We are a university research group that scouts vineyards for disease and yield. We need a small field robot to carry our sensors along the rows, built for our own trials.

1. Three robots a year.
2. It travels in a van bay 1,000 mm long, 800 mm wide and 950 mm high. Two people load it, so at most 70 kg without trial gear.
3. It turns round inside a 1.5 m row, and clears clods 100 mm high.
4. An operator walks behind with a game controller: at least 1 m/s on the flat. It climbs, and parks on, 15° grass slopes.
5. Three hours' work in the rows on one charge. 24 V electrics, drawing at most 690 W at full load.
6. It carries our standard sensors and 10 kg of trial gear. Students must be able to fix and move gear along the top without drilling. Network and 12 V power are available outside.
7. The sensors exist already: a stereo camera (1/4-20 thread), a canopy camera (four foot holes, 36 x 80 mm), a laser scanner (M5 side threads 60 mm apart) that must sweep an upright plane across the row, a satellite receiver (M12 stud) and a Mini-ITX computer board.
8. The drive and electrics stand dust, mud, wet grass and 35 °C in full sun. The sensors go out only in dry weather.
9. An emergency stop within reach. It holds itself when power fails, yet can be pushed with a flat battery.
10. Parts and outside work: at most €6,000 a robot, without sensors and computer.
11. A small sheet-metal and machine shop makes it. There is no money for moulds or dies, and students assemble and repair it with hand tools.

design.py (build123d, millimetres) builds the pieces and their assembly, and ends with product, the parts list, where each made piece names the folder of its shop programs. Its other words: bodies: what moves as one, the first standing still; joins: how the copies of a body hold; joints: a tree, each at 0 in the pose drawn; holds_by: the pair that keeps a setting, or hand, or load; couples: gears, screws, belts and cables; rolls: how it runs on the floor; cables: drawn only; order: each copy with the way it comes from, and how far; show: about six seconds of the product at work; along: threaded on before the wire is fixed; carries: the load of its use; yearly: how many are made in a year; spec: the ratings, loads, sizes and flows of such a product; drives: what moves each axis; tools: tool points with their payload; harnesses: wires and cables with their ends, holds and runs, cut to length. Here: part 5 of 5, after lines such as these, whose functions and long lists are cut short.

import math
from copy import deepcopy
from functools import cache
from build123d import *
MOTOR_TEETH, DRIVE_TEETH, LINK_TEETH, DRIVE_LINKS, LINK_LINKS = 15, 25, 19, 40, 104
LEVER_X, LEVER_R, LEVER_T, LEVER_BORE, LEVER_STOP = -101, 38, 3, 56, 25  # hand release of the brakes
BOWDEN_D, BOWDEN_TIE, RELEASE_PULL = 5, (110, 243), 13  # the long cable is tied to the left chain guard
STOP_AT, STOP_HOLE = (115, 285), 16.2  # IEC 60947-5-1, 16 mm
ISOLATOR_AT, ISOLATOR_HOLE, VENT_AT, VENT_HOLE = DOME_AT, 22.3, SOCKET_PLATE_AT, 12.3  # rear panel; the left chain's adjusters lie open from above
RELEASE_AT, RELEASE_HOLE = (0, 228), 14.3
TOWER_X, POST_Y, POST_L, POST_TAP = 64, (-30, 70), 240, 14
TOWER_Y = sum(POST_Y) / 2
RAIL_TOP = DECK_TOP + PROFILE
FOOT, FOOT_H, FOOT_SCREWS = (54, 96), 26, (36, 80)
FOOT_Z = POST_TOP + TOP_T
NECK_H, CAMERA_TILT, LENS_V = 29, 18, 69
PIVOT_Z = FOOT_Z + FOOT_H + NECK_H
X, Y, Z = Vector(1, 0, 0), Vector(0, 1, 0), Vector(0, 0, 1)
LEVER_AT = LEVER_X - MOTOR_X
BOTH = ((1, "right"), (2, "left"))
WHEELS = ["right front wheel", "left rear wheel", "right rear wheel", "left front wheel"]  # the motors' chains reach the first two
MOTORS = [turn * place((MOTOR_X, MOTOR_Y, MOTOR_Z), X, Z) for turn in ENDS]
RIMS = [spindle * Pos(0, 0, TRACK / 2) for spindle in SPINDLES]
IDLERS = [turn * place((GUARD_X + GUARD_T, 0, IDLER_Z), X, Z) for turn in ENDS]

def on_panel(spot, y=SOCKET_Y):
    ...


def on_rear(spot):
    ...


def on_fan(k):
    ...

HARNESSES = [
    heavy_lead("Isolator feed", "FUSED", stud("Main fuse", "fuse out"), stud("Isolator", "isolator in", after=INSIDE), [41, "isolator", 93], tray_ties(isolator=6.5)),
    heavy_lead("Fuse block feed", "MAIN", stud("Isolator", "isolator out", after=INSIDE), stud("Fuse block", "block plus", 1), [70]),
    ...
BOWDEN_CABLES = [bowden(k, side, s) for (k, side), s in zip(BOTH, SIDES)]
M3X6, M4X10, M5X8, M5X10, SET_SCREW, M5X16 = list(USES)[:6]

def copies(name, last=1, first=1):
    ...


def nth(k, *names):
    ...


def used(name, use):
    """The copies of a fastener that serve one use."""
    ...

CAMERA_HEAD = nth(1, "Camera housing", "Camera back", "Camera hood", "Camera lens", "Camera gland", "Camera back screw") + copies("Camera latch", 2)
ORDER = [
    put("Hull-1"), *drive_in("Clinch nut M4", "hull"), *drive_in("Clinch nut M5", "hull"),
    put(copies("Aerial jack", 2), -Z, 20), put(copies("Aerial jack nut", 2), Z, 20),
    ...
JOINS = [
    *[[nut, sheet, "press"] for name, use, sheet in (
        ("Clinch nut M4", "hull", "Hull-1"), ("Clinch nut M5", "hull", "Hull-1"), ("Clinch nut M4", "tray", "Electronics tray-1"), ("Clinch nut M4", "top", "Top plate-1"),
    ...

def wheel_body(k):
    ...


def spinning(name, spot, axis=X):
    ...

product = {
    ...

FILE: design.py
    "bodies": {
        "body": ["Hull-1"],
        **{name: wheel_body(k) for k, name in enumerate(WHEELS, 1)},
        **{f"{side} motor shaft": [*nth(k, "Motor shaft", "Motor key", "Motor sprocket", "Motor spacer", "Outboard bearing inner ring", "Motor shaft washer"), *used(M5X10, f"{side} shaft"), used(SET_SCREW, "motor")[k - 1]] for k, side in BOTH},
        **{f"{side} brake lever": [f"Brake lever-{k}"] for k, side in BOTH}, "release handle": ["Brake release handle-1"],
        **{f"{side} idler": [f"Idler roller-{k}"] for k, side in BOTH}, **{f"{side} fan": [f"Fan rotor-{k}"] for k, side in BOTH},
        "camera neck": ["Camera neck-1"], "camera head": CAMERA_HEAD, "stop button": ["Emergency stop button head-1"], "isolator key": ["Isolator key-1"]},
    "joins": JOINS,
    "joints": [
        *[spinning(name, rim) for name, rim in zip(WHEELS, RIMS)],
        *[spinning(f"{side} motor shaft", MOTORS[k - 1]) for k, side in BOTH],
        *[spinning(f"{side} idler", IDLERS[k - 1]) for k, side in BOTH],
        *[spinning(f"{side} fan", on_fan(k), Z) for k, side in BOTH],
        {"name": "brake release", "type": "slide", "on": "body", "moves": "release handle", "at": on_rear(RELEASE_AT).position, "axis": Y, "range": [0, RELEASE_PULL], "holds_by": ["Brake release handle-1", "Brake release-1"]},
        *[{**spinning(f"{side} brake lever", MOTORS[k - 1] * Pos(0, 0, LEVER_AT)), "range": [-math.degrees(RELEASE_PULL / LEVER_R), 0]} for k, side in BOTH],
        {"name": "camera pan", "type": "hinge", "on": "body", "moves": "camera neck", "at": [0, TOWER_Y, FOOT_Z + FOOT_H], "axis": Z, "range": [-270, 90], "holds_by": ["Camera neck-1", "Camera foot-1"]},
        {"name": "camera tilt", "type": "hinge", "on": "camera neck", "moves": "camera head", "at": [0, TOWER_Y, PIVOT_Z], "axis": -Y, "range": [-45 - CAMERA_TILT, 35 - CAMERA_TILT], "holds_by": ["Camera housing-1", "Camera neck-1"]},
        {"name": "stop button", "type": "slide", "on": "body", "moves": "stop button", "at": on_panel(STOP_AT).position, "axis": Y, "range": [0, 4]},  # it latches in, and a twist lets it spring out
        {"name": "isolator", "type": "hinge", "on": "body", "moves": "isolator key", "at": on_rear(ISOLATOR_AT).position, "axis": Y, "range": [0, 90], "holds_by": ["Isolator key-1", "Isolator-1"]}],
    "couples": [couple for k, side in BOTH for couple in (
        {"follows": f"{side} motor shaft", "drive": WHEELS[k - 1], "ratio": DRIVE_TEETH / MOTOR_TEETH, "between": nth(k, "Motor sprocket", "Drive sprocket"), "belt": f"Drive chain-{k}"},
        {"follows": WHEELS[k + 1], "drive": WHEELS[k - 1], "between": [f"Link sprocket-{k + 2}", f"Link sprocket-{k}"], "belt": f"Link chain-{k}"},
        {"follows": f"{side} brake lever", "drive": "brake release", "ratio": -math.degrees(1 / LEVER_R), "cable": True},
        {"follows": f"{side} idler", "drive": WHEELS[k - 1], "between": nth(k, "Idler roller", "Link sprocket"), "belt": f"Link chain-{k}", "crossed": True})],
    # 19 N m at 100 rpm through 15 to 25 teeth gives, less the chain's loss, 30 N m at 60 rpm, shared by the two wheels of a side.
    # The controller's limit of 560 W for both motors leaves 27 N m of that.
    # The controller allows the peak for 10 s, which a turn on the spot on a grippy floor needs.
    "drives": [{"joint": WHEELS[k - 1], "by": nth(k, "Gearhead", "Motor shaft"), "rated": 27, "peak": 60, "speed": 360, "brake": True} for k, _ in BOTH],
    "rolls": {"along": [0, -1, 0], "wheels": [[name, f"Tyre-{k}"] for k, name in enumerate(WHEELS, 1)]},
    "tools": [{"on": "Payload rail-1", "at": [TOWER_X, -150, RAIL_TOP], "payload_kg": 10}],
    "carries": [{"on": copies("Payload rail", 2), "newtons": 100}],
    # The watts are those of full load; work in the rows takes 220 W.
    "spec": {"grams": 53000, "volts": 24, "watts": 660, "run_hours": 3, "use": "outdoor"},
    "cables": BOWDEN_CABLES,
    "harnesses": HARNESSES,
    "order": ORDER,
    "show": [
        {"move": {"roll": 1200}, "seconds": 2},
        {"move": {"camera pan": -180, "camera tilt": 12}, "seconds": 1.5},
        {"move": {"roll": 0}, "seconds": 2},
        {"move": {"camera pan": 0, "camera tilt": 0}, "seconds": 1}],
}
